Hello,

We build carton-packing machines and need a guided pneumatic cylinder: one unit whose tool face pushes, lifts or stops cartons without turning, with no separate guide on our frame. We expect to take 3,000 a year and can pay about 110 euros each.

The stroke is 200 mm, never shorter and at most 3 mm longer. Our line runs at 0.6 MPa, can rise to 1.0 MPa, and is proof-tested at 1.5 MPa. At 0.6 MPa the unit must push 500 N and pull 400 N anywhere in the stroke, with a 150 N side load on the tool face. That side load may not shift the tool face by more than 0.6 mm. It also sees 3 Nm of twist. A full stroke should take 0.6 s or less.

The hall is dry and between 0 and 50 °C. The air is filtered but not oiled, and nobody will regrease the unit.

Retracted, it must fit within 320 x 140 x 60 mm without hose fittings. It may weigh 5.5 kg, so that one fitter can hold it while starting the bolts.

It has to fit what we already have:
- side frame: four M8 bolts on 200 x 54 mm, and two 6 mm dowels 160 mm apart on one of the long bolt lines
- rear bracket: four M8 bolts on 90 x 38 mm; the bracket also has two 22 mm clear holes, 90 mm apart, one midway between each close pair of bolts
- tools: four M8 bolts on 106 x 30 mm, tool back flat
- air: two Rc 1/8 ports on one face
- two magnetic switches, which slide into grooves 6.4 mm wide and 4.7 mm deep with a 5.2 mm mouth

Your works makes metal parts for pneumatics. It stocks no ready-chromed metric bar, and any mould must be a plain two-part one without slides. One fitter assembles the units at a bench.

Regards

---

## What the loads ask for

**Bore.** A 32 mm bore gives 804 mm² x 0.6 MPa = 483 N, short of 500 N before any friction. A 40 mm bore gives 1,257 mm² x 0.6 = 754 N. A 50 mm bore, with the same walls, would make the body 61 mm thick, over the 60 mm limit. So the bore is 40 mm. With a 16 mm rod the pull is 1,056 mm² x 0.6 = 633 N. At 1.0 MPa the push is 1,257 N.

**Side load.** The worst case is full stroke, with the tool face 214 mm in front of the body.

## Where the guiding goes

| Option | Result at the brief's limits |
|---|---|
| One non-turning 16 mm piston rod, held by its bush and the piston | 150 N bends it about 0.9 mm before play; limit 0.6 mm |
| Guide block in front of a plain cylinder | 98 mm of bearings + 244 mm cylinder + 14 mm plate and gap = 356 mm; limit 320 mm |
| Two guide rods beside the bore, one bush at each end of the body | rods of about 450 mm to stay in both bushes; too long when retracted |
| **Two guide rods beside the bore, both bushes near the front** | 314 mm retracted |

The last one wins. The rods sit on 90 mm centres and leave the rear through the bracket's 22 mm holes. A plate ties them to the piston rod.

## Rods that stay straight enough

Each rod has bushes at 0–16 mm and 82–98 mm from the front face, so their centres are 82 mm apart. Each rod carries 75 N, 222 mm ahead of the front bush's centre.

- 20 mm rod: 75 x 222² x 304 / (3 x 205,000 x 7,730) = 0.24 mm of bending.
- The rods are ground 0.08 mm under the bush bore. Chrome of 0.02 mm a side leaves 0.04 mm of play, which adds about 0.11 mm at the tool. The total is 0.35 mm.
- A 16 mm rod bends 0.58 mm, or 0.69 mm with play, and fails.

The rod length is 200.1 travel + 6 gap + 98 bush span + 1 end chamfer = 305.1 mm, so 306 mm. It stands 56 mm out of the rear when retracted.

Ball bushes would drag less, but they cost more and need hardened rods. The price decides for oil-filled bronze bushes. The side load puts 150 x 304/82 = 556 N on the front pair and 406 N on the inner pair. That is 278 N / (20 x 16) = 0.9 MPa in each front bush. Bushes that run dry set the spacing: with centres 52 mm apart, the drag at friction 0.2 would be 286 N, leaving 468 N of push and 347 N of pull, both too little. The front bushes are 26 mm outside and the inner ones 24 mm, so the inner ones pass the front seats freely. The room between them holds grease.

## Closing the bore in a thin body

Screwed covers need tapped holes and a set of screws at each end. A collar and a head cover, each behind a DIN 472 ring, need one groove each and suit a single fitter. At 1.5 MPa a cover pushes on its ring with 1,320 mm² x 1.5 = 1,980 N, about 13 MPa on the groove's face.

Each end steps from a 42 mm ring bore to a 41 mm gasket seat to the 40 mm bore, so seals never cross a groove or drilling while squeezed. The 1.5 mm O-rings sit in 1.15 mm of depth, a 23% squeeze.

The rod seal sits in a snout that passes through the front ring, so it uses the ring's own depth. The lengths add up to the body: 5.7 recess + 6.8 collar + 3 bumper + 200.1 travel + 2.5 retainer + 11.5 piston + 3 bumper + 5.7 cover + 5.7 recess = 244 mm.

## Air that the piston never shuts off

A 3 mm drilling runs from each port to the ring-shaped room round a bumper, which the piston does not cover. The rear drilling is skewed, because a straight one would open onto the cover's gasket. At 200 mm in 0.6 s the air moves at 1,257 x 333 / 7.1 = 59 m/s in the drilling. Airways across the bumpers let pressure reach the face inside them at the start of a stroke.

## A plate with nothing standing proud

Tools bolt flat to the plate, so the three bolt heads are sunk 4.5 mm into 8 mm of steel. A standard low M12 head is 7 mm high and would need an 11 mm plate. The guide bolts are therefore our own, with 4 mm heads. The rods' threads begin 10 mm deep, giving each bolt 3.5 + 10 = 13.5 mm to stretch and stay tight.

## Materials and processes at 3,000 a year

| Piece | Material | Process and what it asks |
|---|---|---|
| Body | aluminium 6063-T6 | extruded, sawn, broached, machined, honed, hard anodised; one section with all the lengthwise grooves in it |
| End plate | steel C45 | milled from flat bar, nickel plated; all holes drilled from one side |
| Guide rods, piston rod | steel C45 | turned, flats milled, ground, hard chromed and polished here, as no chromed bar is stocked |
| Guide bolts | 23MnB4 | cold headed, thread rolled, hardened, nickel plated |
| Piston, magnet retainer | aluminium 6061-T6 | turned from bar |
| Collar, head cover | aluminium 6061-T6 | turned from bar, anodised |
| Bumpers | TPU | injection moulded, flat back on the parting, no undercut |
| Label | PET film | cut on a steel-rule die |

Milling the body from a solid block would cut every groove separately; the extrusion die brings them with the bar. The body is about half of the unit's mass. In steel, that half alone would pass 5.5 kg.

**Bought:** bushes, retaining rings, NBR seals and O-rings, wear ring, bonded ferrite magnet, M8 centre bolt and M8 piston screw; for lifting, also the check valve, still to be chosen.

## Assembly by one fitter

1. Press in the inner, then the front guide bushes, with grease between them.
2. Fit the head cover with its gasket, and the rear ring.
3. Build the piston: seal, wear ring, bumper, gasket, magnet, retainer, rod and screw. Grease its seal and push it in from the front.
4. Fit bush, seal, gasket and bumper to the collar, grease the seal, slide the collar over the rod, and fit the front ring.
5. Bolt the guide rods loosely to the plate and slide them in. The guide bolts can shift 0.25 mm a side with their heads still flat, so the bushes align the rods before the bolts are tightened.
6. Fit the centre bolt and the label.

## Check against the brief

| Target | Verdict |
|---|---|
| Stroke 200 mm, +3/0 | 200.1 mm nominal; 202.3 mm at most, with both bumpers crushed to metal and 0.1 mm of play taken up at each retaining ring. The 0.1 mm in hand is small, so the tolerances of the nine lengths are to be added up before release and the lower limit is to be tested |
| Push 500 N, pull 400 N with side load | greased, at friction 0.1: drag 962 x 0.1 = 96 N, leaving 658 N and 537 N before seal friction; to be tested. If the bushes run dry, at friction 0.2, the drag at full stroke is 150 x (304 + 222)/82 x 0.2 = 192 N, leaving 562 N and 441 N before seal friction. The seals may then take only 41 N of the pull, so that is to be tested with dry bushes; if they take more, bushes with less dry friction are needed |
| Shift 0.6 mm or less | to be tested; at 0.04 mm of play the sums give 0.35 mm from the middle, 0.46 mm if the rods first rest on the other side of their play. Above about 0.067 mm of play the second case **misses**, so the play is to be measured |
| 3 Nm twist | bushes met: 3,000/90 = 33 N a rod; with the side load, one rod carries up to 108 N, or 1.3 MPa in its front bush. At 0.33 m/s that is about 0.4 MPa·m/s, where oil-filled bronze usually takes 1.8. Pull open: with the side load along the line between the rods, the twist raises the dry drag to 211 N and leaves the seals about 23 N, so the dry test must include it |
| 1.0 MPa, proof 1.5 MPa | ring grooves at 13 MPa, against a yield of about 160 MPa; proof to be tested |
| Stroke in 0.6 s | to be tested, with the load the bumpers can stop; the mass of tool and cartons is still to be asked of the buyer |
| 0 to 50 °C, no regreasing | NBR, TPU and grease suit the range; as the air is not oiled, the seals must be greased at assembly; grease life to be tested |
| 320 x 140 x 60 mm | met: 314 x 124 x 51.1 mm with label |
| 5.5 kg | met: 4.8 kg |
| Frame, bracket, tool and port fits | met: M8 on 200 x 54, 90 x 38 and 106 x 30 mm, 6 mm dowels 160 mm apart, both Rc 1/8 ports on one face; the rods have 1 mm a side in the bracket's holes |
| Switch grooves 6.4 x 4.7 mm, mouth 5.2 mm | met in both grooves. The lip next to the recess reaches (28.5 − 6.5 − 2.6)/√2 = 13.7 mm from the body's middle plane, so the recess stops at 13.8 mm; at 13 mm it would trim the lip and open the mouth to about 5.5 mm |
| 110 euros | not costed, so open until every piece is priced; served by the extrusion, bronze bushes and retaining rings |

Weak spots that stay open:
- The rod seal has no wiper, which suits a dry, clean hall only. The buyer has yet to say how much carton dust there is; if it is much, the collar needs a wiper.
- The 6 mm gap behind the plate can trap fingers, so the machine must guard it; whether it will is a question to the buyer.
- Only air holds a position. Each unit ordered for lifting therefore needs a pilot-operated check valve, R 1/8, packed with it; the valve isn't in the model yet and must be chosen before such a unit is released. It must sit directly in the port that carries the load, so that a burst hose cannot drop it: the rear port if the plate faces up, the front port if it faces down. The stroke time is to be tested with it too. It adds to the price, and as its air can still leak, the load must be propped before anyone reaches beneath. It also keeps the cylinder under pressure when the supply is off, so that air must be let out before the unit is opened.
- The wall between the ring grooves and the switch grooves is 23.8 − 22.25 = 1.55 mm. Its stress at proof pressure has to be worked out.

design.py (build123d, millimetres) builds the pieces and their assembly, and ends with product, the parts list, where each made piece names the folder of its shop programs. Its other words: bodies: what moves as one, the first standing still; joins: how the copies of a body hold; joints: a tree, each at 0 in the pose drawn; holds_by: the pair that keeps a setting, or hand, or load; flexible: thin and springy; stops: copies that meet at the end of a range; order: each copy with the way it comes from, and how far; show: about six seconds of the product at work; stands: false if it is held, hung or bolted down; mounted: what a wall, door or bench holds; yearly: how many are made in a year; spec: the ratings, loads, sizes and flows of such a product.

FILE: design.py
"""Compact guided pneumatic cylinder: bore 40, stroke 200, 1.0 MPa, slide bushes."""
from math import radians, sqrt, tan

from build123d import *


# Places along the cylinder (_Y) count from the body's front face toward the rear.
BORE, STROKE, GUIDE_PITCH = 40, 200, 90
OVERTRAVEL = 0.1
EDGE, MOUTH = 0.3, 0.5  # broken edges, chamfered mouths
DRILL_POINT, LEAD_ANGLE = 140, 30
PITCH = {8: 1.25, 12: 1.75}
TAP_DRILL = {8: 6.8, 12: 10.2}

# Body section
LENGTH, HEIGHT, PORT_FACE, BACK_FACE, CORNER = 244, 124, 25, 26, 2
FLANK, DIE_R, ROOT_R = 30, 0.4, 1.5
TROUGH_W, TROUGH_DEPTH, HUMP_R, BULGE_R = 28.5, 6, 16.5, 18
CHANNEL_Z, CHANNEL_W, CHANNEL_FLOOR, RECESS_FLOOR, RECESS_FOOT = 36, 12, 20, 13.8, 25  # the recess leaves the switch groove's lip whole
SLOT_Z, SLOT_MOUTH, SLOT_W, SLOT_LIP, SLOT_DEPTH = 54, 3.5, 6, 1.3, 5.5
SWITCH_ANGLE, SWITCH_FACE, SWITCH_FLOOR, SWITCH_PLACES = 45, 28.5, 23.8, (-2.5, 6.5)
SWITCH_W, SWITCH_LIP, SWITCH_LAND = 6.4, 0.6, 0.7

# Body machining; each end steps down from ring bore to seat to bore, so that no seal is squeezed over a groove or a drilling
RING_BORE, SEAT_LEAD = 42, 0.4
RING_BORE_DEPTH, SEAT_D, FRONT_SEAT, REAR_SEAT = 7, 41, 16, 14
COVER_SUNK, RING_GROOVE_D, RING_GROOVE_W = 5.7, 44.5, 1.85  # DIN 472 - 42 grooves, with its edge margin of 3.8
CORD, GASKET_DEPTH, GASKET_W = 1.5, 1.15, 2.1  # O-rings and their grooves
GUIDE_HOLE_D, BUSH_SEAT_DEPTH, GREASE_ROOM_D, INNER_LEAD = 22, 98, 24.5, 0.2
MOUNT_M, MOUNT_THREAD, MOUNT_DRILL = 8, 20, 24
MOUNT_X = 38  # rear mounting, M8 on 90 x 38, on a base with two 22 holes for the guide rods
SIDE_Y, SIDE_Z = 200, 54  # side mounting on a plain base: M8 on 200 x 54 in the flat back face
DOWEL_D, DOWEL_CORE, DOWEL_DEPTH, DOWEL_DRILL, DOWEL_PITCH = 6, 5.8, 8, 10, 160  # H7, for ISO 2338 pins
PORT_D, PORT_PITCH, PORT_CORE = 9.728, 0.907, 8.2  # ISO 7-1 Rc 1/8, drawn at its gauge diameter without the 1:16 taper
PORT_YS, PORT_Z = (14, LENGTH - 10), -21
PORT_THREAD, PORT_DRILL = 9.6, 11
PASSAGE_D, PASSAGE_ANGLE, PASSAGE_SKEWS, PASSAGE_START, PASSAGE_L = 3, 25, (0, 40), 5, 14  # from each port to the room round a bumper

# End plate and its bolts
PLATE_W, PLATE_H, PLATE_T, PLATE_GAP, PLATE_EDGE = 48, 122, 8, 6, 0.4
TOOLING_M, TOOLING_X, TOOLING_Z = 8, 30, 106
CBORE_D, CBORE_DEPTH = 23, 4.5
CBORE_R, GUIDE_M, GUIDE_CLEAR, GUIDE_SINK_D, ROD_M, ROD_CLEAR = 0.75, 12, 13, 16, 8, 9
HEAD_D, HEAD_H, HEAD_CHAMFER, SOCKET_AF, SOCKET_MOUTH, HEX_AF, HEX_CROWN = 21, 4, 1.2, 8, 9.6, 13, 12.9
SOCKET_DEPTH, BOLT_NECK_D, BOLT_NECK_R = 4, 15, 0.4  # the cone round the socket's floor is stronger than the thread
BOLT_L, BOLT_PLAIN, BOLT_TIP, ROD_THREAD, ROD_DRILL = 30, 6, 1.2, 30, 35
STRETCH_L, STRETCH_PLAY = 10, 0.2  # the rods' threads begin this deep, so that the bolts stretch and stay tight

# Rods and bushes; the rods are drawn as ground, before their chrome, and the bushes' bores as pressed in
GUIDE_D, GUIDE_L, GUIDE_LEAD, ROD_D, ROD_PLAY = 20, 306, 1, 16, 0.08
GUIDE_FLATS, ROD_FLATS, FLATS_L = 17, 13, 5  # flats for a thin spanner, which stay outside the bushes
NECK_D, NECK_L = 15, 5.5  # the rod seal's lip clears the flats as the collar goes on
SPIGOT_D, SPIGOT_L, SPIGOT_PLAY = 12, 6.5, 0.05
GUIDE_BUSH_D, FRONT_BUSH_D, GUIDE_BUSH_L, ROD_BUSH_D, ROD_BUSH_L, PRESS = 24, 26, 16, 18, 8, 0.05

# Covers, seals and bumpers; the seals are drawn free, into what squeezes them
COVER_T, COLLAR_T, COVER_PLAY, COVER_RIM, COVER_GROOVE = 5.7, 6.8, 0.1, 1.1, 2.6
SNOUT_D, SNOUT_L, ROD_HOLE_D = 26, 5.2, 16.5  # the rod seal's housing stands out through the retaining ring
CUP_D, CUP_L, CUP_GROOVE_W, CUP_WALL, SEAL_BITE = 22, 3, 3.5, 1.2, 0.25
COVER_O_RING, PISTON_O_RING = 38, 11.5
BUMPER_D, BUMPER_BORE, BUMPER_T, BUMPER_LIP, AIRWAY_W, AIRWAY_DEPTH = 36, 23, 3, 1, 2, 0.8
BOSS_D, BOSS_H, UNDERCUT_D, UNDERCUT_W = 22.4, 2, 21, 1.1  # each bumper snaps over such a boss
RING_T, RING_WIDE, RING_NARROW, RING_LUG, RING_EYE, RING_GAP = 1.75, 4.1, 2.1, 5.9, 2.5, 22  # DIN 472 - 42

# Piston
PISTON_D, RETAINER_T, LAND = 39.4, 2.5, 1.1
MAGNET_D, MAGNET_BORE, MAGNET_T, HUB_PLAY = 38, 30, 3, 0.2
SEAL_ROOT_D, SEAL_W, SEAL_WEB, GROOVE_W = 32, 2.2, 1.6, 2.5
WEAR_ROOT_D, WEAR_T, WEAR_W, WEAR_SLIT = 36.9, 1.5, 2.4, 2  # guide ring for a 2.5 x 1.55 groove
PISTON_SOCKET, SCREW_CBORE_D = 4.5, 14
SCREW_HEAD_D, SCREW_HEAD_H, SCREW_AF, SCREW_SOCKET = 13, 5, 5, 3.8  # DIN 7984 M8

# Label
LABEL_W, LABEL_H, LABEL_T, LABEL_R, LABEL_Y, LABEL_Z = 16, 26, 0.1, 1.5, 108, -10.5

# Sizes that follow
TRAVEL = STROKE + OVERTRAVEL
AXIS_Z = HEIGHT / 2
GUIDE_ZS = (GUIDE_PITCH / 2, -GUIDE_PITCH / 2)
PLATE_Y = -PLATE_GAP - PLATE_T
RING_GROOVE_YS = (COVER_SUNK - RING_GROOVE_W, LENGTH - COVER_SUNK)
INNER_BUSH_Y = BUSH_SEAT_DEPTH - GUIDE_BUSH_L
COLLAR_Y, COLLAR_L = COVER_SUNK - SNOUT_L, SNOUT_L + COLLAR_T + BOSS_H
RIM_D, COVER_D = RING_BORE - COVER_PLAY, SEAT_D - COVER_PLAY
SHOULDER_Y = COVER_SUNK + COLLAR_T + BUMPER_T + TRAVEL
PISTON_Y = SHOULDER_Y + RETAINER_T
PISTON_L = LENGTH - COVER_SUNK - COVER_T - BUMPER_T - PISTON_Y
BUMPER_YS = (COVER_SUNK + COLLAR_T, PISTON_Y + PISTON_L)
GASKET_SUNK = COVER_SUNK + COVER_GROOVE + GASKET_W / 2
HUB_L = MAGNET_T + HUB_PLAY
SEAL_GROOVE = HUB_L + LAND
WEAR_GROOVE = SEAL_GROOVE + GROOVE_W + LAND
SCREW_SEAT = PISTON_L + BOSS_H - SCREW_HEAD_H
ROD_L = PLATE_GAP + SHOULDER_Y
PASSAGE_WAYS = [Vector(-1, 0, 0).rotate(Axis.Y, PASSAGE_ANGLE).rotate(Axis.X, skew) for skew in PASSAGE_SKEWS]
LEAD = tan(radians(LEAD_ANGLE))
COVER_CONE = COVER_RIM + (RIM_D - COVER_D) / 2 / LEAD
BOLT_NECK_L = (BOLT_NECK_D - GUIDE_M) / 2 / LEAD
UP = (Align.CENTER, Align.CENTER, Align.MIN)
DOWN = (Align.CENTER, Align.CENTER, Align.MAX)


def rearward(y, z=0):
    return Plane((0, y, z), x_dir=(1, 0, 0), z_dir=(0, 1, 0))


def forward(y, z=0):
    return Plane((0, y, z), x_dir=(1, 0, 0), z_dir=(0, -1, 0))


def rims(piece, d, *heights):
    """The round edges of diameter d at these heights on a turned piece."""
    return [e for e in piece.edges().filter_by(GeomType.CIRCLE)
            if abs(2 * e.radius - d) < 1e-3 and any(abs(e.arc_center.Z - z) < 1e-3 for z in heights)]


def point_length(d):
    return d / 2 / tan(radians(DRILL_POINT / 2))


def blind_hole(d, core, thread, drilled):
    """A tapped or reamed hole under z = 0, with its countersink and drill point."""
    with BuildPart() as hole:
        with BuildSketch(Plane.XZ):
            Polygon((0, 0), (0, -drilled - point_length(core)), (core / 2, -drilled), (core / 2, -thread),
                    (d / 2, -thread), (d / 2, -EDGE), (d / 2 + EDGE, 0), align=None)
        revolve()
    return hole.part


def plain_ring(outer, inner, length):
    with BuildPart() as ring:
        Cylinder(outer / 2, length, align=UP)
        Hole(inner / 2)
    return ring.part


def seat(d, top, floor, lead=SEAT_LEAD):
    """A bored step along +z, with its lead-in."""
    with BuildPart() as step:
        with Locations((0, 0, top)):
            Cylinder(d / 2, floor - top, align=UP)
            Cone(d / 2 + lead, d / 2, lead / LEAD, align=UP)
    return step.part


def cover_disc(thickness):
    """The retaining ring bears on z = 0, and the cone behind the rim stops at the seat's lead-in."""
    groove = plain_ring(SEAT_D, SEAT_D - 2 * GASKET_DEPTH, GASKET_W)
    with BuildPart() as disc:
        with BuildSketch(Plane.XZ):
            Polygon((0, 0), (RIM_D / 2, 0), (RIM_D / 2, COVER_RIM), (COVER_D / 2, COVER_CONE),
                    (COVER_D / 2, thickness), (0, thickness), align=None)
        revolve()
        chamfer(rims(disc, RIM_D, 0) + rims(disc, COVER_D, thickness), EDGE)
        with Locations((0, 0, COVER_GROOVE)):
            add(groove, mode=Mode.SUBTRACT)
    return disc.part


def bumper_boss():
    with BuildPart() as boss:
        Cylinder(UNDERCUT_D / 2, UNDERCUT_W, align=UP)
        with Locations((0, 0, UNDERCUT_W)):
            Cylinder(BOSS_D / 2, BOSS_H - UNDERCUT_W, align=UP)
        chamfer(rims(boss, BOSS_D, BOSS_H), EDGE)
    return boss.part


def body_section():
    """The outline of the extrusion, about the cylinder's axis."""
    slope, recess_top = tan(radians(FLANK)), CHANNEL_Z + CHANNEL_W / 2
    bevel, lip = SWITCH_FACE * sqrt(2), SWITCH_FACE - SWITCH_LAND
    with BuildSketch() as recess:
        Polygon((PORT_FACE, recess_top), (RECESS_FLOOR, recess_top - (PORT_FACE - RECESS_FLOOR) * slope),
                (RECESS_FLOOR, RECESS_FOOT), (bevel - RECESS_FOOT, RECESS_FOOT), (PORT_FACE, bevel - PORT_FACE), align=None)
        with Locations((0, GUIDE_PITCH / 2)):
            Circle(BULGE_R, mode=Mode.SUBTRACT)
    with BuildSketch() as switch_groove:
        Polygon((SWITCH_FLOOR, 0), (SWITCH_FACE + 1, 0), (SWITCH_FACE + 1, SWITCH_W / 2 - SWITCH_LIP),
                (lip, SWITCH_W / 2 - SWITCH_LIP), (lip - SWITCH_LIP, SWITCH_W / 2), (SWITCH_FLOOR, SWITCH_W / 2), align=None)
        mirror(about=Plane.XZ)
    with BuildSketch() as section:
        with Locations((-BACK_FACE, 0)):
            Rectangle(BACK_FACE + PORT_FACE, HEIGHT, align=(Align.MIN, Align.CENTER))
        chamfer(section.vertices(), CORNER)
        for place, turn, width, depth in (
                ((0, HEIGHT / 2), 180, TROUGH_W, TROUGH_DEPTH),
                ((0, -HEIGHT / 2), 0, TROUGH_W, TROUGH_DEPTH),
                ((PORT_FACE, -CHANNEL_Z), 90, CHANNEL_W, PORT_FACE - CHANNEL_FLOOR)):
            with Locations(Location(place, turn)):
                Trapezoid(width, depth, 90 - FLANK, align=(Align.CENTER, Align.MIN), mode=Mode.SUBTRACT)
        with GridLocations(0, GUIDE_PITCH, 1, 2):
            Circle(HUMP_R)
        add(recess.sketch, mode=Mode.SUBTRACT)
        with Locations(*[Rot(Z=SWITCH_ANGLE) * Pos(0, place) for place in SWITCH_PLACES]):
            add(switch_groove.sketch, mode=Mode.SUBTRACT)
        with Locations((PORT_FACE - SLOT_DEPTH, SLOT_Z), (PORT_FACE - SLOT_DEPTH, -SLOT_Z)):  # T-slots for M3 square nuts, DIN 562
            Rectangle(SLOT_DEPTH, SLOT_MOUTH, align=(Align.MIN, Align.CENTER), mode=Mode.SUBTRACT)
            Rectangle(SLOT_DEPTH - SLOT_LIP, SLOT_W, align=(Align.MIN, Align.CENTER), mode=Mode.SUBTRACT)
        corners = section.vertices()
        roots = [v for v in corners if abs(v.X - CHANNEL_FLOOR) < 1e-3]
        fillet(roots, ROOT_R)
        fillet([v for v in section.vertices() if any((v.center() - c.center()).length < 1e-3 for c in corners)], DIE_R)
    return section.sketch


def make_body():
    mount = blind_hole(MOUNT_M, TAP_DRILL[MOUNT_M], MOUNT_THREAD, MOUNT_DRILL)
    port = blind_hole(PORT_D, PORT_CORE, PORT_THREAD, PORT_DRILL)
    dowel = blind_hole(DOWEL_D, DOWEL_CORE, DOWEL_DEPTH, DOWEL_DRILL)
    ring_bore = seat(RING_BORE, 0, RING_BORE_DEPTH)
    front, rear = ([ring_bore, seat(SEAT_D, RING_BORE_DEPTH, depth), seat(BORE, depth, LENGTH / 2)] for depth in (FRONT_SEAT, REAR_SEAT))
    bush_seats = [seat(FRONT_BUSH_D, 0, GUIDE_BUSH_L), seat(GUIDE_BUSH_D, INNER_BUSH_Y, BUSH_SEAT_DEPTH, INNER_LEAD)]
    back = Plane((-BACK_FACE, LENGTH / 2, 0), x_dir=(0, 1, 0), z_dir=(-1, 0, 0))
    with BuildPart() as body:
        with BuildSketch(forward(LENGTH)):
            add(body_section())
            Circle(BORE / 2, mode=Mode.SUBTRACT)
            with GridLocations(0, GUIDE_PITCH, 1, 2):
                Circle(GUIDE_HOLE_D / 2, mode=Mode.SUBTRACT)
        extrude(amount=LENGTH)
        # Cover seats and ring grooves
        for end, steps in ((rearward(0), front), (forward(LENGTH), rear)):
            with Locations(end):
                add(steps, mode=Mode.SUBTRACT)
        with Locations(*[rearward(y) for y in RING_GROOVE_YS]):
            Cylinder(RING_GROOVE_D / 2, RING_GROOVE_W, align=UP, mode=Mode.SUBTRACT)
        # Bush seats, H7, each with its own shoulder, and the grease room between them
        with Locations(*[rearward(0, z) for z in GUIDE_ZS]):
            Cylinder(GREASE_ROOM_D / 2, INNER_BUSH_Y, align=UP, mode=Mode.SUBTRACT)
            add(bush_seats, mode=Mode.SUBTRACT)
        # Rear and side mounting
        with Locations(rearward(LENGTH)), GridLocations(MOUNT_X, GUIDE_PITCH, 2, 2):
            add(mount, mode=Mode.SUBTRACT)
        with Locations(back), GridLocations(SIDE_Y, SIDE_Z, 2, 2):
            add(mount, mode=Mode.SUBTRACT)
        with Locations(back), Locations((0, SIDE_Z / 2)), GridLocations(DOWEL_PITCH, 0, 2, 1):
            add(dowel, mode=Mode.SUBTRACT)
        # Ports
        with Locations(*[Plane((PORT_FACE, y, PORT_Z), z_dir=(1, 0, 0)) for y in PORT_YS]):
            add(port, mode=Mode.SUBTRACT)
        with Locations(*[Plane((PORT_FACE - PASSAGE_START, y, PORT_Z), z_dir=way) for y, way in zip(PORT_YS, PASSAGE_WAYS)]):
            Cylinder(PASSAGE_D / 2, PASSAGE_L, align=UP, mode=Mode.SUBTRACT)
    return body.part


def make_end_plate():
    """The tooling face lies at z = 0."""
    with BuildPart() as plate:
        Box(PLATE_W, PLATE_H, PLATE_T, align=DOWN)
        chamfer(plate.edges().filter_by(Plane.XY), PLATE_EDGE)
        CounterBoreHole(ROD_CLEAR / 2, CBORE_D / 2, CBORE_DEPTH)
        with GridLocations(0, GUIDE_PITCH, 1, 2):
            CounterBoreHole(GUIDE_CLEAR / 2, CBORE_D / 2, CBORE_DEPTH)
            with Locations((0, 0, -CBORE_DEPTH)):
                CounterSinkHole(GUIDE_CLEAR / 2, GUIDE_SINK_D / 2, counter_sink_angle=2 * LEAD_ANGLE)
        fillet(rims(plate, CBORE_D, -CBORE_DEPTH), CBORE_R)
        chamfer(rims(plate, CBORE_D, 0), MOUTH)
        with GridLocations(TOOLING_X, TOOLING_Z, 2, 2):
            Hole(TOOLING_M / 2)
        chamfer(rims(plate, TOOLING_M, 0, -PLATE_T), EDGE)
    return plate.part


def make_guide_rod():
    d = GUIDE_D - ROD_PLAY
    hole = blind_hole(GUIDE_M, TAP_DRILL[GUIDE_M], ROD_THREAD, ROD_DRILL)
    with BuildPart() as rod:
        Cylinder(d / 2, GUIDE_L, align=UP)
        chamfer(rims(rod, d, 0), MOUTH)
        chamfer(rims(rod, d, GUIDE_L), GUIDE_LEAD)
        with Locations(Rot(X=180)):
            add(hole, mode=Mode.SUBTRACT)
            Hole((GUIDE_M + STRETCH_PLAY) / 2, STRETCH_L)
        with PolarLocations(GUIDE_FLATS / 2, 2):
            Box(d, d, FLATS_L, align=(Align.MIN, Align.CENTER, Align.MIN), mode=Mode.SUBTRACT)
    return rod.part


def make_piston_rod():
    r, spigot, end = (ROD_D - ROD_PLAY) / 2, (SPIGOT_D - SPIGOT_PLAY) / 2, ROD_L + SPIGOT_L
    hole = blind_hole(ROD_M, TAP_DRILL[ROD_M], ROD_THREAD, ROD_DRILL)
    with BuildPart() as rod:
        with BuildSketch(Plane.XZ):
            Polygon((0, 0), (NECK_D / 2 - EDGE, 0), (NECK_D / 2, EDGE), (NECK_D / 2, NECK_L),
                    (r, NECK_L + (r - NECK_D / 2) / LEAD), (r, ROD_L), (spigot, ROD_L),
                    (spigot, end - MOUTH / LEAD), (spigot - MOUTH, end), (0, end), align=None)
        revolve()
        with Locations(Rot(X=180), Pos(Z=end)):
            add(hole, mode=Mode.SUBTRACT)
            Hole((ROD_M + STRETCH_PLAY) / 2, STRETCH_L)
        with PolarLocations(ROD_FLATS / 2, 2):
            Box(ROD_D, ROD_D, FLATS_L, align=(Align.MIN, Align.CENTER, Align.MIN), mode=Mode.SUBTRACT)
    return rod.part


def make_piston():
    grooves = {SEAL_GROOVE: plain_ring(BORE, SEAL_ROOT_D, GROOVE_W), WEAR_GROOVE: plain_ring(BORE, WEAR_ROOT_D, GROOVE_W)}
    boss = bumper_boss()
    with BuildPart() as piston:
        Cylinder((MAGNET_BORE - HUB_PLAY) / 2, HUB_L, align=UP)
        with Locations((0, 0, HUB_L)):
            Cylinder(PISTON_D / 2, PISTON_L - HUB_L, align=UP)
        with Locations((0, 0, PISTON_L)):
            add(boss)
        chamfer(rims(piston, PISTON_D, HUB_L, PISTON_L), EDGE)
        for z, groove in grooves.items():
            with Locations((0, 0, z)):
                add(groove, mode=Mode.SUBTRACT)
        with Locations((0, 0, PISTON_L + BOSS_H)):
            CounterBoreHole(ROD_CLEAR / 2, SCREW_CBORE_D / 2, SCREW_HEAD_H)
        Cylinder(SPIGOT_D / 2, PISTON_SOCKET, align=UP, mode=Mode.SUBTRACT)
        Cylinder(SPIGOT_D / 2 + GASKET_DEPTH, GASKET_W, align=UP, mode=Mode.SUBTRACT)
    return piston.part


def make_magnet_retainer():
    with BuildPart() as retainer:
        Cylinder(MAGNET_D / 2, RETAINER_T, align=UP)
        Hole(SPIGOT_D / 2)
        chamfer(retainer.edges().filter_by(GeomType.CIRCLE), EDGE)
    return retainer.part


def make_collar():
    disc, boss = cover_disc(COLLAR_T), bumper_boss()
    with BuildPart() as collar:
        Cylinder(SNOUT_D / 2, SNOUT_L, align=UP)
        with Locations((0, 0, SNOUT_L)):
            add(disc)
        with Locations((0, 0, COLLAR_L - BOSS_H)):
            add(boss)
        with Locations((0, 0, COLLAR_L)):
            CounterBoreHole(ROD_HOLE_D / 2, ROD_BUSH_D / 2, ROD_BUSH_L)
        chamfer(rims(collar, SNOUT_D, 0) + rims(collar, ROD_BUSH_D, COLLAR_L), EDGE)
        with Locations((0, 0, CUP_WALL)):
            Cylinder(CUP_D / 2, CUP_GROOVE_W, align=UP, mode=Mode.SUBTRACT)
    return collar.part


def make_head_cover():
    return cover_disc(COVER_T)


def make_guide_bolt():
    with BuildPart() as bolt:
        Cylinder(HEAD_D / 2, HEAD_H, align=UP)
        Cylinder(GUIDE_M / 2, BOLT_L, align=DOWN)
        Cone(GUIDE_M / 2, BOLT_NECK_D / 2, BOLT_NECK_L, align=DOWN)
        chamfer(rims(bolt, HEAD_D, HEAD_H), HEAD_CHAMFER)
        chamfer(rims(bolt, GUIDE_M, -BOLT_L), BOLT_TIP)
        fillet(rims(bolt, BOLT_NECK_D, 0), BOLT_NECK_R)
        with BuildSketch(Plane.XY.offset(HEAD_H)):
            RegularPolygon(SOCKET_AF / 2, 6, major_radius=False)
        extrude(amount=-SOCKET_DEPTH, mode=Mode.SUBTRACT)
        with Locations((0, 0, HEAD_H)):
            Cone(0, SOCKET_MOUTH / 2, SOCKET_MOUTH / 2 * LEAD, align=DOWN, mode=Mode.SUBTRACT)
    return bolt.part


def make_bumper():
    """The lip lies in the boss's undercut; the airways let air reach the whole piston while it rests on the bumper."""
    with BuildPart() as bumper:
        Cylinder(BUMPER_D / 2, BUMPER_T, align=UP)
        with Locations((0, 0, BUMPER_T)):
            CounterBoreHole(UNDERCUT_D / 2, BUMPER_BORE / 2, BUMPER_T - BUMPER_LIP)
            Box(AIRWAY_W, BORE, AIRWAY_DEPTH, align=DOWN, mode=Mode.SUBTRACT)
    return bumper.part


def make_label():
    with BuildPart() as label:
        with BuildSketch():
            RectangleRounded(LABEL_W, LABEL_H, LABEL_R)
        extrude(amount=LABEL_T)
    return label.part


def make_centre_bolt():
    with BuildPart() as bolt:
        with BuildSketch():
            RegularPolygon(HEX_AF / 2, 6, major_radius=False)
        extrude(amount=HEAD_H)
        Cone(HEX_CROWN / 2 + HEAD_H / LEAD, HEX_CROWN / 2, HEAD_H, align=UP, mode=Mode.INTERSECT)
        Cylinder(ROD_M / 2, BOLT_L, align=DOWN)
        chamfer(rims(bolt, ROD_M, -BOLT_L), MOUTH)
    return bolt.part


def make_piston_screw():
    with BuildPart() as screw:
        Cylinder(SCREW_HEAD_D / 2, SCREW_HEAD_H, align=UP)
        Cylinder(ROD_M / 2, BOLT_L, align=DOWN)
        chamfer(rims(screw, ROD_M, -BOLT_L) + rims(screw, SCREW_HEAD_D, SCREW_HEAD_H), MOUTH)
        with BuildSketch(Plane.XY.offset(SCREW_HEAD_H)):
            RegularPolygon(SCREW_AF / 2, 6, major_radius=False)
        extrude(amount=-SCREW_SOCKET, mode=Mode.SUBTRACT)
    return screw.part


def make_guide_bush():
    return plain_ring(GUIDE_BUSH_D + PRESS, GUIDE_D, GUIDE_BUSH_L)


def make_front_guide_bush():
    return plain_ring(FRONT_BUSH_D + PRESS, GUIDE_D, GUIDE_BUSH_L)


def make_rod_bush():
    return plain_ring(ROD_BUSH_D + PRESS, ROD_D, ROD_BUSH_L)


def make_magnet():
    return plain_ring(MAGNET_D, MAGNET_BORE, MAGNET_T)


def make_retaining_ring():
    r, eye = RING_GROOVE_D / 2, (RING_BORE - RING_LUG) / 2
    with BuildPart() as ring:
        with BuildSketch():
            Circle(r)
            with Locations(((RING_NARROW - RING_WIDE) / 2, 0)):
                Circle(r - (RING_WIDE + RING_NARROW) / 2, mode=Mode.SUBTRACT)
            Polygon((0, 0), (-r, r * tan(radians(RING_GAP))), (-r, -r * tan(radians(RING_GAP))), align=None, mode=Mode.SUBTRACT)
            with PolarLocations(eye, 2, 180 - RING_GAP, 2 * RING_GAP, endpoint=True):
                Circle(RING_LUG / 2)
                Circle(RING_EYE / 2, mode=Mode.SUBTRACT)
        extrude(amount=RING_T)
    return ring.part


def make_rod_seal():
    """A U-cup; its lips face the pressure, toward +z."""
    inner, outer = ROD_D / 2, CUP_D / 2
    lip = (outer - inner) / 4
    with BuildPart() as seal:
        with BuildSketch(Plane.XZ):
            Polygon((inner, 0), (outer, 0), (outer + SEAL_BITE, CUP_L), (outer - lip, CUP_L), ((inner + outer) / 2, CUP_L / 2),
                    (inner + lip, CUP_L), (inner - SEAL_BITE, CUP_L), align=None)
        revolve()
    return seal.part


def make_piston_seal():
    """A narrow two-way seal: a wide foot, a round crown and room for grease at each side."""
    section = (BORE - SEAL_ROOT_D) / 2 + 2 * SEAL_BITE
    with BuildPart() as seal:
        with BuildSketch(Plane.XZ), Locations((SEAL_ROOT_D / 2 - SEAL_BITE, 0)):
            SlotOverall(section, SEAL_WEB, align=(Align.MIN, Align.CENTER))
            Rectangle(section / 3, SEAL_W, align=(Align.MIN, Align.CENTER))
        revolve()
    return seal.part


def make_wear_ring():
    with BuildPart() as ring:
        Cylinder(WEAR_ROOT_D / 2 + WEAR_T, WEAR_W, align=UP)
        Hole(WEAR_ROOT_D / 2)
        Box(BORE, WEAR_SLIT, WEAR_W, align=(Align.MIN, Align.CENTER, Align.MIN), mode=Mode.SUBTRACT)
    return ring.part


def make_o_ring(bore):
    with BuildPart() as ring:
        Torus((bore + CORD) / 2, CORD / 2)
    return ring.part


def on_axis(y, z=0):
    """Lays a round piece along the cylinder, its +z toward the rear."""
    return rearward(y, AXIS_Z + z).location


def facing_front(y, z=0):
    return forward(y, AXIS_Z + z).location


if __name__ == "__main__":
    guide_rod, guide_bolt, guide_bush = make_guide_rod(), make_guide_bolt(), make_guide_bush()
    front_guide_bush, bumper, retaining_ring = make_front_guide_bush(), make_bumper(), make_retaining_ring()
    assembly = Compound(children=[
        Location((0, 0, AXIS_Z)) * make_body(),  # Body-1
        Plane.YZ.location * Pos(LABEL_Y, AXIS_Z + LABEL_Z, PORT_FACE) * make_label(),  # Label-1
        *[on_axis(INNER_BUSH_Y, z) * guide_bush for z in GUIDE_ZS],  # Guide bush
        *[on_axis(0, z) * front_guide_bush for z in GUIDE_ZS],  # Front guide bush
        on_axis(COLLAR_Y) * make_collar(),  # Collar-1
        on_axis(GASKET_SUNK) * make_o_ring(COVER_O_RING),  # Collar gasket-1
        on_axis(COLLAR_Y + CUP_WALL) * make_rod_seal(),  # Rod seal-1
        on_axis(COLLAR_Y + COLLAR_L - ROD_BUSH_L) * make_rod_bush(),  # Rod bush-1
        facing_front(LENGTH - COVER_SUNK) * make_head_cover(),  # Head cover-1
        on_axis(LENGTH - GASKET_SUNK) * make_o_ring(COVER_O_RING),  # Cover gasket-1
        *[on_axis(y) * retaining_ring for y in (COVER_SUNK - RING_T, LENGTH - COVER_SUNK)],  # Retaining ring
        *[on_axis(y) * bumper for y in BUMPER_YS],  # Bumper
        on_axis(-PLATE_GAP) * make_piston_rod(),  # Piston rod-1
        on_axis(SHOULDER_Y) * make_magnet_retainer(),  # Magnet retainer-1
        on_axis(PISTON_Y) * make_magnet(),  # Magnet-1
        on_axis(PISTON_Y) * make_piston(),  # Piston-1
        on_axis(PISTON_Y + GASKET_W / 2) * make_o_ring(PISTON_O_RING),  # Piston gasket-1
        on_axis(PISTON_Y + SEAL_GROOVE + GROOVE_W / 2) * make_piston_seal(),  # Piston seal-1
        on_axis(PISTON_Y + WEAR_GROOVE) * make_wear_ring(),  # Wear ring-1
        on_axis(PISTON_Y + SCREW_SEAT) * make_piston_screw(),  # Piston screw-1
        facing_front(PLATE_Y) * make_end_plate(),  # End plate-1
        *[on_axis(-PLATE_GAP, z) * guide_rod for z in GUIDE_ZS],  # Guide rod
        *[facing_front(PLATE_Y + CBORE_DEPTH, z) * guide_bolt for z in GUIDE_ZS],  # Guide bolt
        facing_front(PLATE_Y + CBORE_DEPTH) * make_centre_bolt(),  # Centre bolt-1
    ])

FRONT, REAR = [0, -1, 0], [0, 1, 0]
ROD_BOLT_THREAD = {"male": True, "d": ROD_M, "pitch": PITCH[ROD_M], "from": [0, 0, 0], "to": [0, 0, -BOLT_L]}

product = {
    "name": "Guided pneumatic cylinder, bore 40, stroke 200",
    "yearly": 3000,
    "pieces": {
        "Body": {"folder": "body", "material": "aluminium 6063-T6", "finish": "anodised aluminium"},
        "End plate": {"folder": "end_plate", "material": "steel C45", "finish": "nickel"},
        "Guide rod": {"folder": "guide_rod", "material": "steel C45", "finish": "chrome",
                      "threads": [{"male": False, "d": GUIDE_M, "pitch": PITCH[GUIDE_M], "from": [0, 0, STRETCH_L], "to": [0, 0, ROD_THREAD]}]},
        "Guide bolt": {"folder": "guide_bolt", "material": "bolt steel 23MnB4", "finish": "nickel",
                       "threads": [{"male": True, "d": GUIDE_M, "pitch": PITCH[GUIDE_M], "from": [0, 0, -BOLT_PLAIN], "to": [0, 0, -BOLT_L]}]},
        "Piston rod": {"folder": "piston_rod", "material": "steel C45", "finish": "chrome"},
        "Piston": {"folder": "piston", "material": "aluminium 6061-T6", "finish": "aluminium"},
        "Magnet retainer": {"folder": "magnet_retainer", "material": "aluminium 6061-T6", "finish": "aluminium"},
        "Collar": {"folder": "collar", "material": "aluminium 6061-T6", "finish": "anodised aluminium"},
        "Head cover": {"folder": "head_cover", "material": "aluminium 6061-T6", "finish": "anodised aluminium"},
        "Bumper": {"folder": "bumper", "material": "TPU", "finish": "#c8a050 plastic"},
        "Label": {"folder": "label", "material": "PET", "finish": "white plastic"},
        "Centre bolt": {"bought": f"low head hexagon bolt M{ROD_M}x{BOLT_L}, class 8.8", "material": "steel", "finish": "nickel", "grams": 14,
                        "threads": [ROD_BOLT_THREAD]},
        "Piston screw": {"bought": f"low head cap screw DIN 7984 M{ROD_M}x{BOLT_L}", "material": "steel", "finish": "blackened steel", "grams": 14,
                         "threads": [ROD_BOLT_THREAD]},
        "Guide bush": {"bought": "oil-filled bronze bush 20 E7 x 24 s7 x 16", "material": "sintered bronze", "finish": "bronze", "grams": 15},
        "Front guide bush": {"bought": "oil-filled bronze bush 20 E7 x 26 s7 x 16", "material": "sintered bronze", "finish": "bronze", "grams": 23},
        "Rod bush": {"bought": "wrapped bronze bush 16 x 18 x 8", "material": "phosphor bronze", "finish": "bronze", "grams": 4},
        "Retaining ring": {"bought": "internal circlip DIN 472 42 x 1.75", "material": "spring steel", "finish": "blackened steel", "grams": 5, "flexible": True},
        "Magnet": {"bought": "bonded ferrite ring magnet 38 x 30 x 3", "material": "ferrite magnet", "finish": "dark grey plastic", "grams": 5},  # rubber-bonded, not fired
        "Wear ring": {"bought": "split piston wear ring for groove 40 x 36.9 x 2.5", "material": "acetal (POM)", "finish": "white plastic", "grams": 0.6, "flexible": True},  # opened at its slit to pass the piston
        "Piston seal": {"bought": "pneumatic piston seal NBR 40 x 32 x 2.2", "material": "rubber NBR", "finish": "black rubber", "grams": 1},
        "Rod seal": {"bought": "U-cup rod seal NBR 16 x 22 x 3", "material": "rubber NBR", "finish": "black rubber", "grams": 0.6},
        "Collar gasket": {"bought": f"ORING {COVER_O_RING}x{CORD}", "material": "rubber NBR"},
        "Cover gasket": {"bought": f"ORING {COVER_O_RING}x{CORD}", "material": "rubber NBR"},
        "Piston gasket": {"bought": f"ORING {PISTON_O_RING}x{CORD}", "material": "rubber NBR"},
    },
    "bodies": {
        "body": ["Body-1"],
        "slide": ["Piston rod-1", "Magnet retainer-1", "Magnet-1", "Piston-1", "Piston gasket-1", "Piston seal-1", "Wear ring-1", "Bumper-2",
                  "Piston screw-1", "End plate-1", "Guide rod-1", "Guide rod-2", "Guide bolt-1", "Guide bolt-2", "Centre bolt-1"],
    },
    "joins": [
        *[[f"{bush}-{n}", "Body-1", "press"] for bush in ("Guide bush", "Front guide bush") for n in (1, 2)],
        ["Rod bush-1", "Collar-1", "press"],
        *[[f"Retaining ring-{n}", "Body-1", "snap"] for n in (1, 2)],  # closed with pliers and let into the groove
        ["Piston screw-1", "Piston rod-1", "glue"], ["Centre bolt-1", "Piston rod-1", "glue"],  # thread locker, 18 Nm
        *[[f"Guide bolt-{n}", f"Guide rod-{n}", "glue"] for n in (1, 2)],  # thread locker, 35 Nm
        ["Bumper-1", "Collar-1", "snap"], ["Bumper-2", "Piston-1", "snap"], ["Label-1", "Body-1", "glue"],
    ],
    "joints": [{"name": "stroke", "type": "slide", "on": "body", "moves": "slide", "at": [0, 0, AXIS_Z], "axis": FRONT,
                "range": [0, TRAVEL], "holds_by": "load"}],  # only the air holds it; there is no lock
    "stops": [{"joint": "stroke", "at": 0, "between": ["Bumper-2", "Head cover-1"]},
              {"joint": "stroke", "at": TRAVEL, "between": ["Magnet retainer-1", "Bumper-1"]}],
    "order": [
        {"put": ["Body-1"]},
        {"put": ["Guide bush-1", "Guide bush-2"], "from": FRONT, "travel": 110},
        {"put": ["Front guide bush-1", "Front guide bush-2"], "from": FRONT, "travel": 30},  # the rooms behind them are packed with grease
        {"group": "cover", "steps": [
            {"put": ["Head cover-1"]},
            {"put": ["Cover gasket-1"], "from": FRONT, "travel": 20}]},
        {"put": ["@cover"], "from": REAR, "travel": 20},
        {"put": ["Retaining ring-2"], "from": REAR, "travel": 20},
        {"group": "piston", "steps": [
            {"put": ["Piston-1"]},
            {"put": ["Piston seal-1"], "from": FRONT, "travel": 20},
            {"put": ["Wear ring-1"], "from": REAR, "travel": 20},
            {"put": ["Bumper-2"], "from": REAR, "travel": 20},
            {"put": ["Piston gasket-1", "Magnet-1"], "from": FRONT, "travel": 20},
            {"put": ["Magnet retainer-1"], "from": FRONT, "travel": 20},
            {"put": ["Piston rod-1"], "from": FRONT, "travel": 20},
            {"put": ["Piston screw-1"], "from": REAR, "travel": 35}]},
        {"put": ["@piston"], "from": FRONT, "travel": LENGTH},
        {"group": "collar", "steps": [
            {"put": ["Collar-1"]},
            {"put": ["Rod bush-1"], "from": REAR, "travel": 20},
            {"put": ["Rod seal-1"], "from": FRONT, "travel": 20},
            {"put": ["Collar gasket-1", "Bumper-1"], "from": REAR, "travel": 20}]},
        {"put": ["@collar"], "from": FRONT, "travel": 35},
        {"put": ["Retaining ring-1"], "from": FRONT, "travel": 20},
        {"group": "guide", "steps": [
            {"put": ["End plate-1"]},
            {"put": ["Guide rod-1", "Guide rod-2"], "from": REAR, "travel": 20},
            {"put": ["Guide bolt-1", "Guide bolt-2"], "from": FRONT, "travel": 35}]},
        {"put": ["@guide"], "from": FRONT, "travel": GUIDE_L + 10},  # its bolts stay loose until the bushes have aligned the rods
        {"put": ["Centre bolt-1"], "from": FRONT, "travel": 35},
        {"put": ["Label-1"], "from": [1, 0, 0], "travel": 10},
    ],
    "show": [{"move": {"stroke": STROKE}, "seconds": 2}, {"move": {"stroke": 0}, "seconds": 2},
             {"move": {"stroke": STROKE}, "seconds": 1}, {"move": {"stroke": 0}, "seconds": 1}],
    "stands": False,
    "mounted": ["Body-1"],  # bolted to a machine, which guards the gap that closes behind the plate
    "spec": {
        "size": [PLATE_T + GUIDE_L, PORT_FACE + BACK_FACE, HEIGHT],
        "grams": 4800,
        "mates": [*[["Body-1", "Rc1/8 port", [PORT_FACE, y, AXIS_Z + PORT_Z], [1, 0, 0]] for y in PORT_YS],
                  ["Body-1", "M8", [-BACK_FACE, (LENGTH - SIDE_Y) / 2, AXIS_Z + SIDE_Z / 2], [-1, 0, 0]],
                  ["Body-1", "M8", [-MOUNT_X / 2, LENGTH, AXIS_Z + GUIDE_PITCH / 2], REAR],
                  *[[f"Guide rod-{n}", f"relief hole {GUIDE_HOLE_D} in a rear base"] for n in (1, 2)],
                  ["End plate-1", "M8"], ["Body-1", "switch groove 6.4"], ["Body-1", "edge slot 3.5"]],
        # At 1.0 MPa the piston gives 1257 N, and moves a load of 70% of that.
        "work": [{"drive": "stroke", "by": "fluid", "out": "stroke", "travel": STROKE, "newtons": 880, "rated": 1257}],
        "loads": [{"in": "Body-1", "bar": 10}, {"joint": "stroke", "newtons": 1257},
                  {"on": "End plate-1", "newtons": 150, "way": [0, 0, -1], "at": [0, PLATE_Y, AXIS_Z]}],
        "flows": [{"of": "air", "bar": 10, "bore": PASSAGE_D, "in": [PORT_FACE - 2, y, AXIS_Z + PORT_Z],
                   "out": [0, room + BUMPER_T / 2, AXIS_Z + (SEAT_D + BUMPER_D) / 4]} for y, room in zip(PORT_YS, BUMPER_YS)],
    },
}
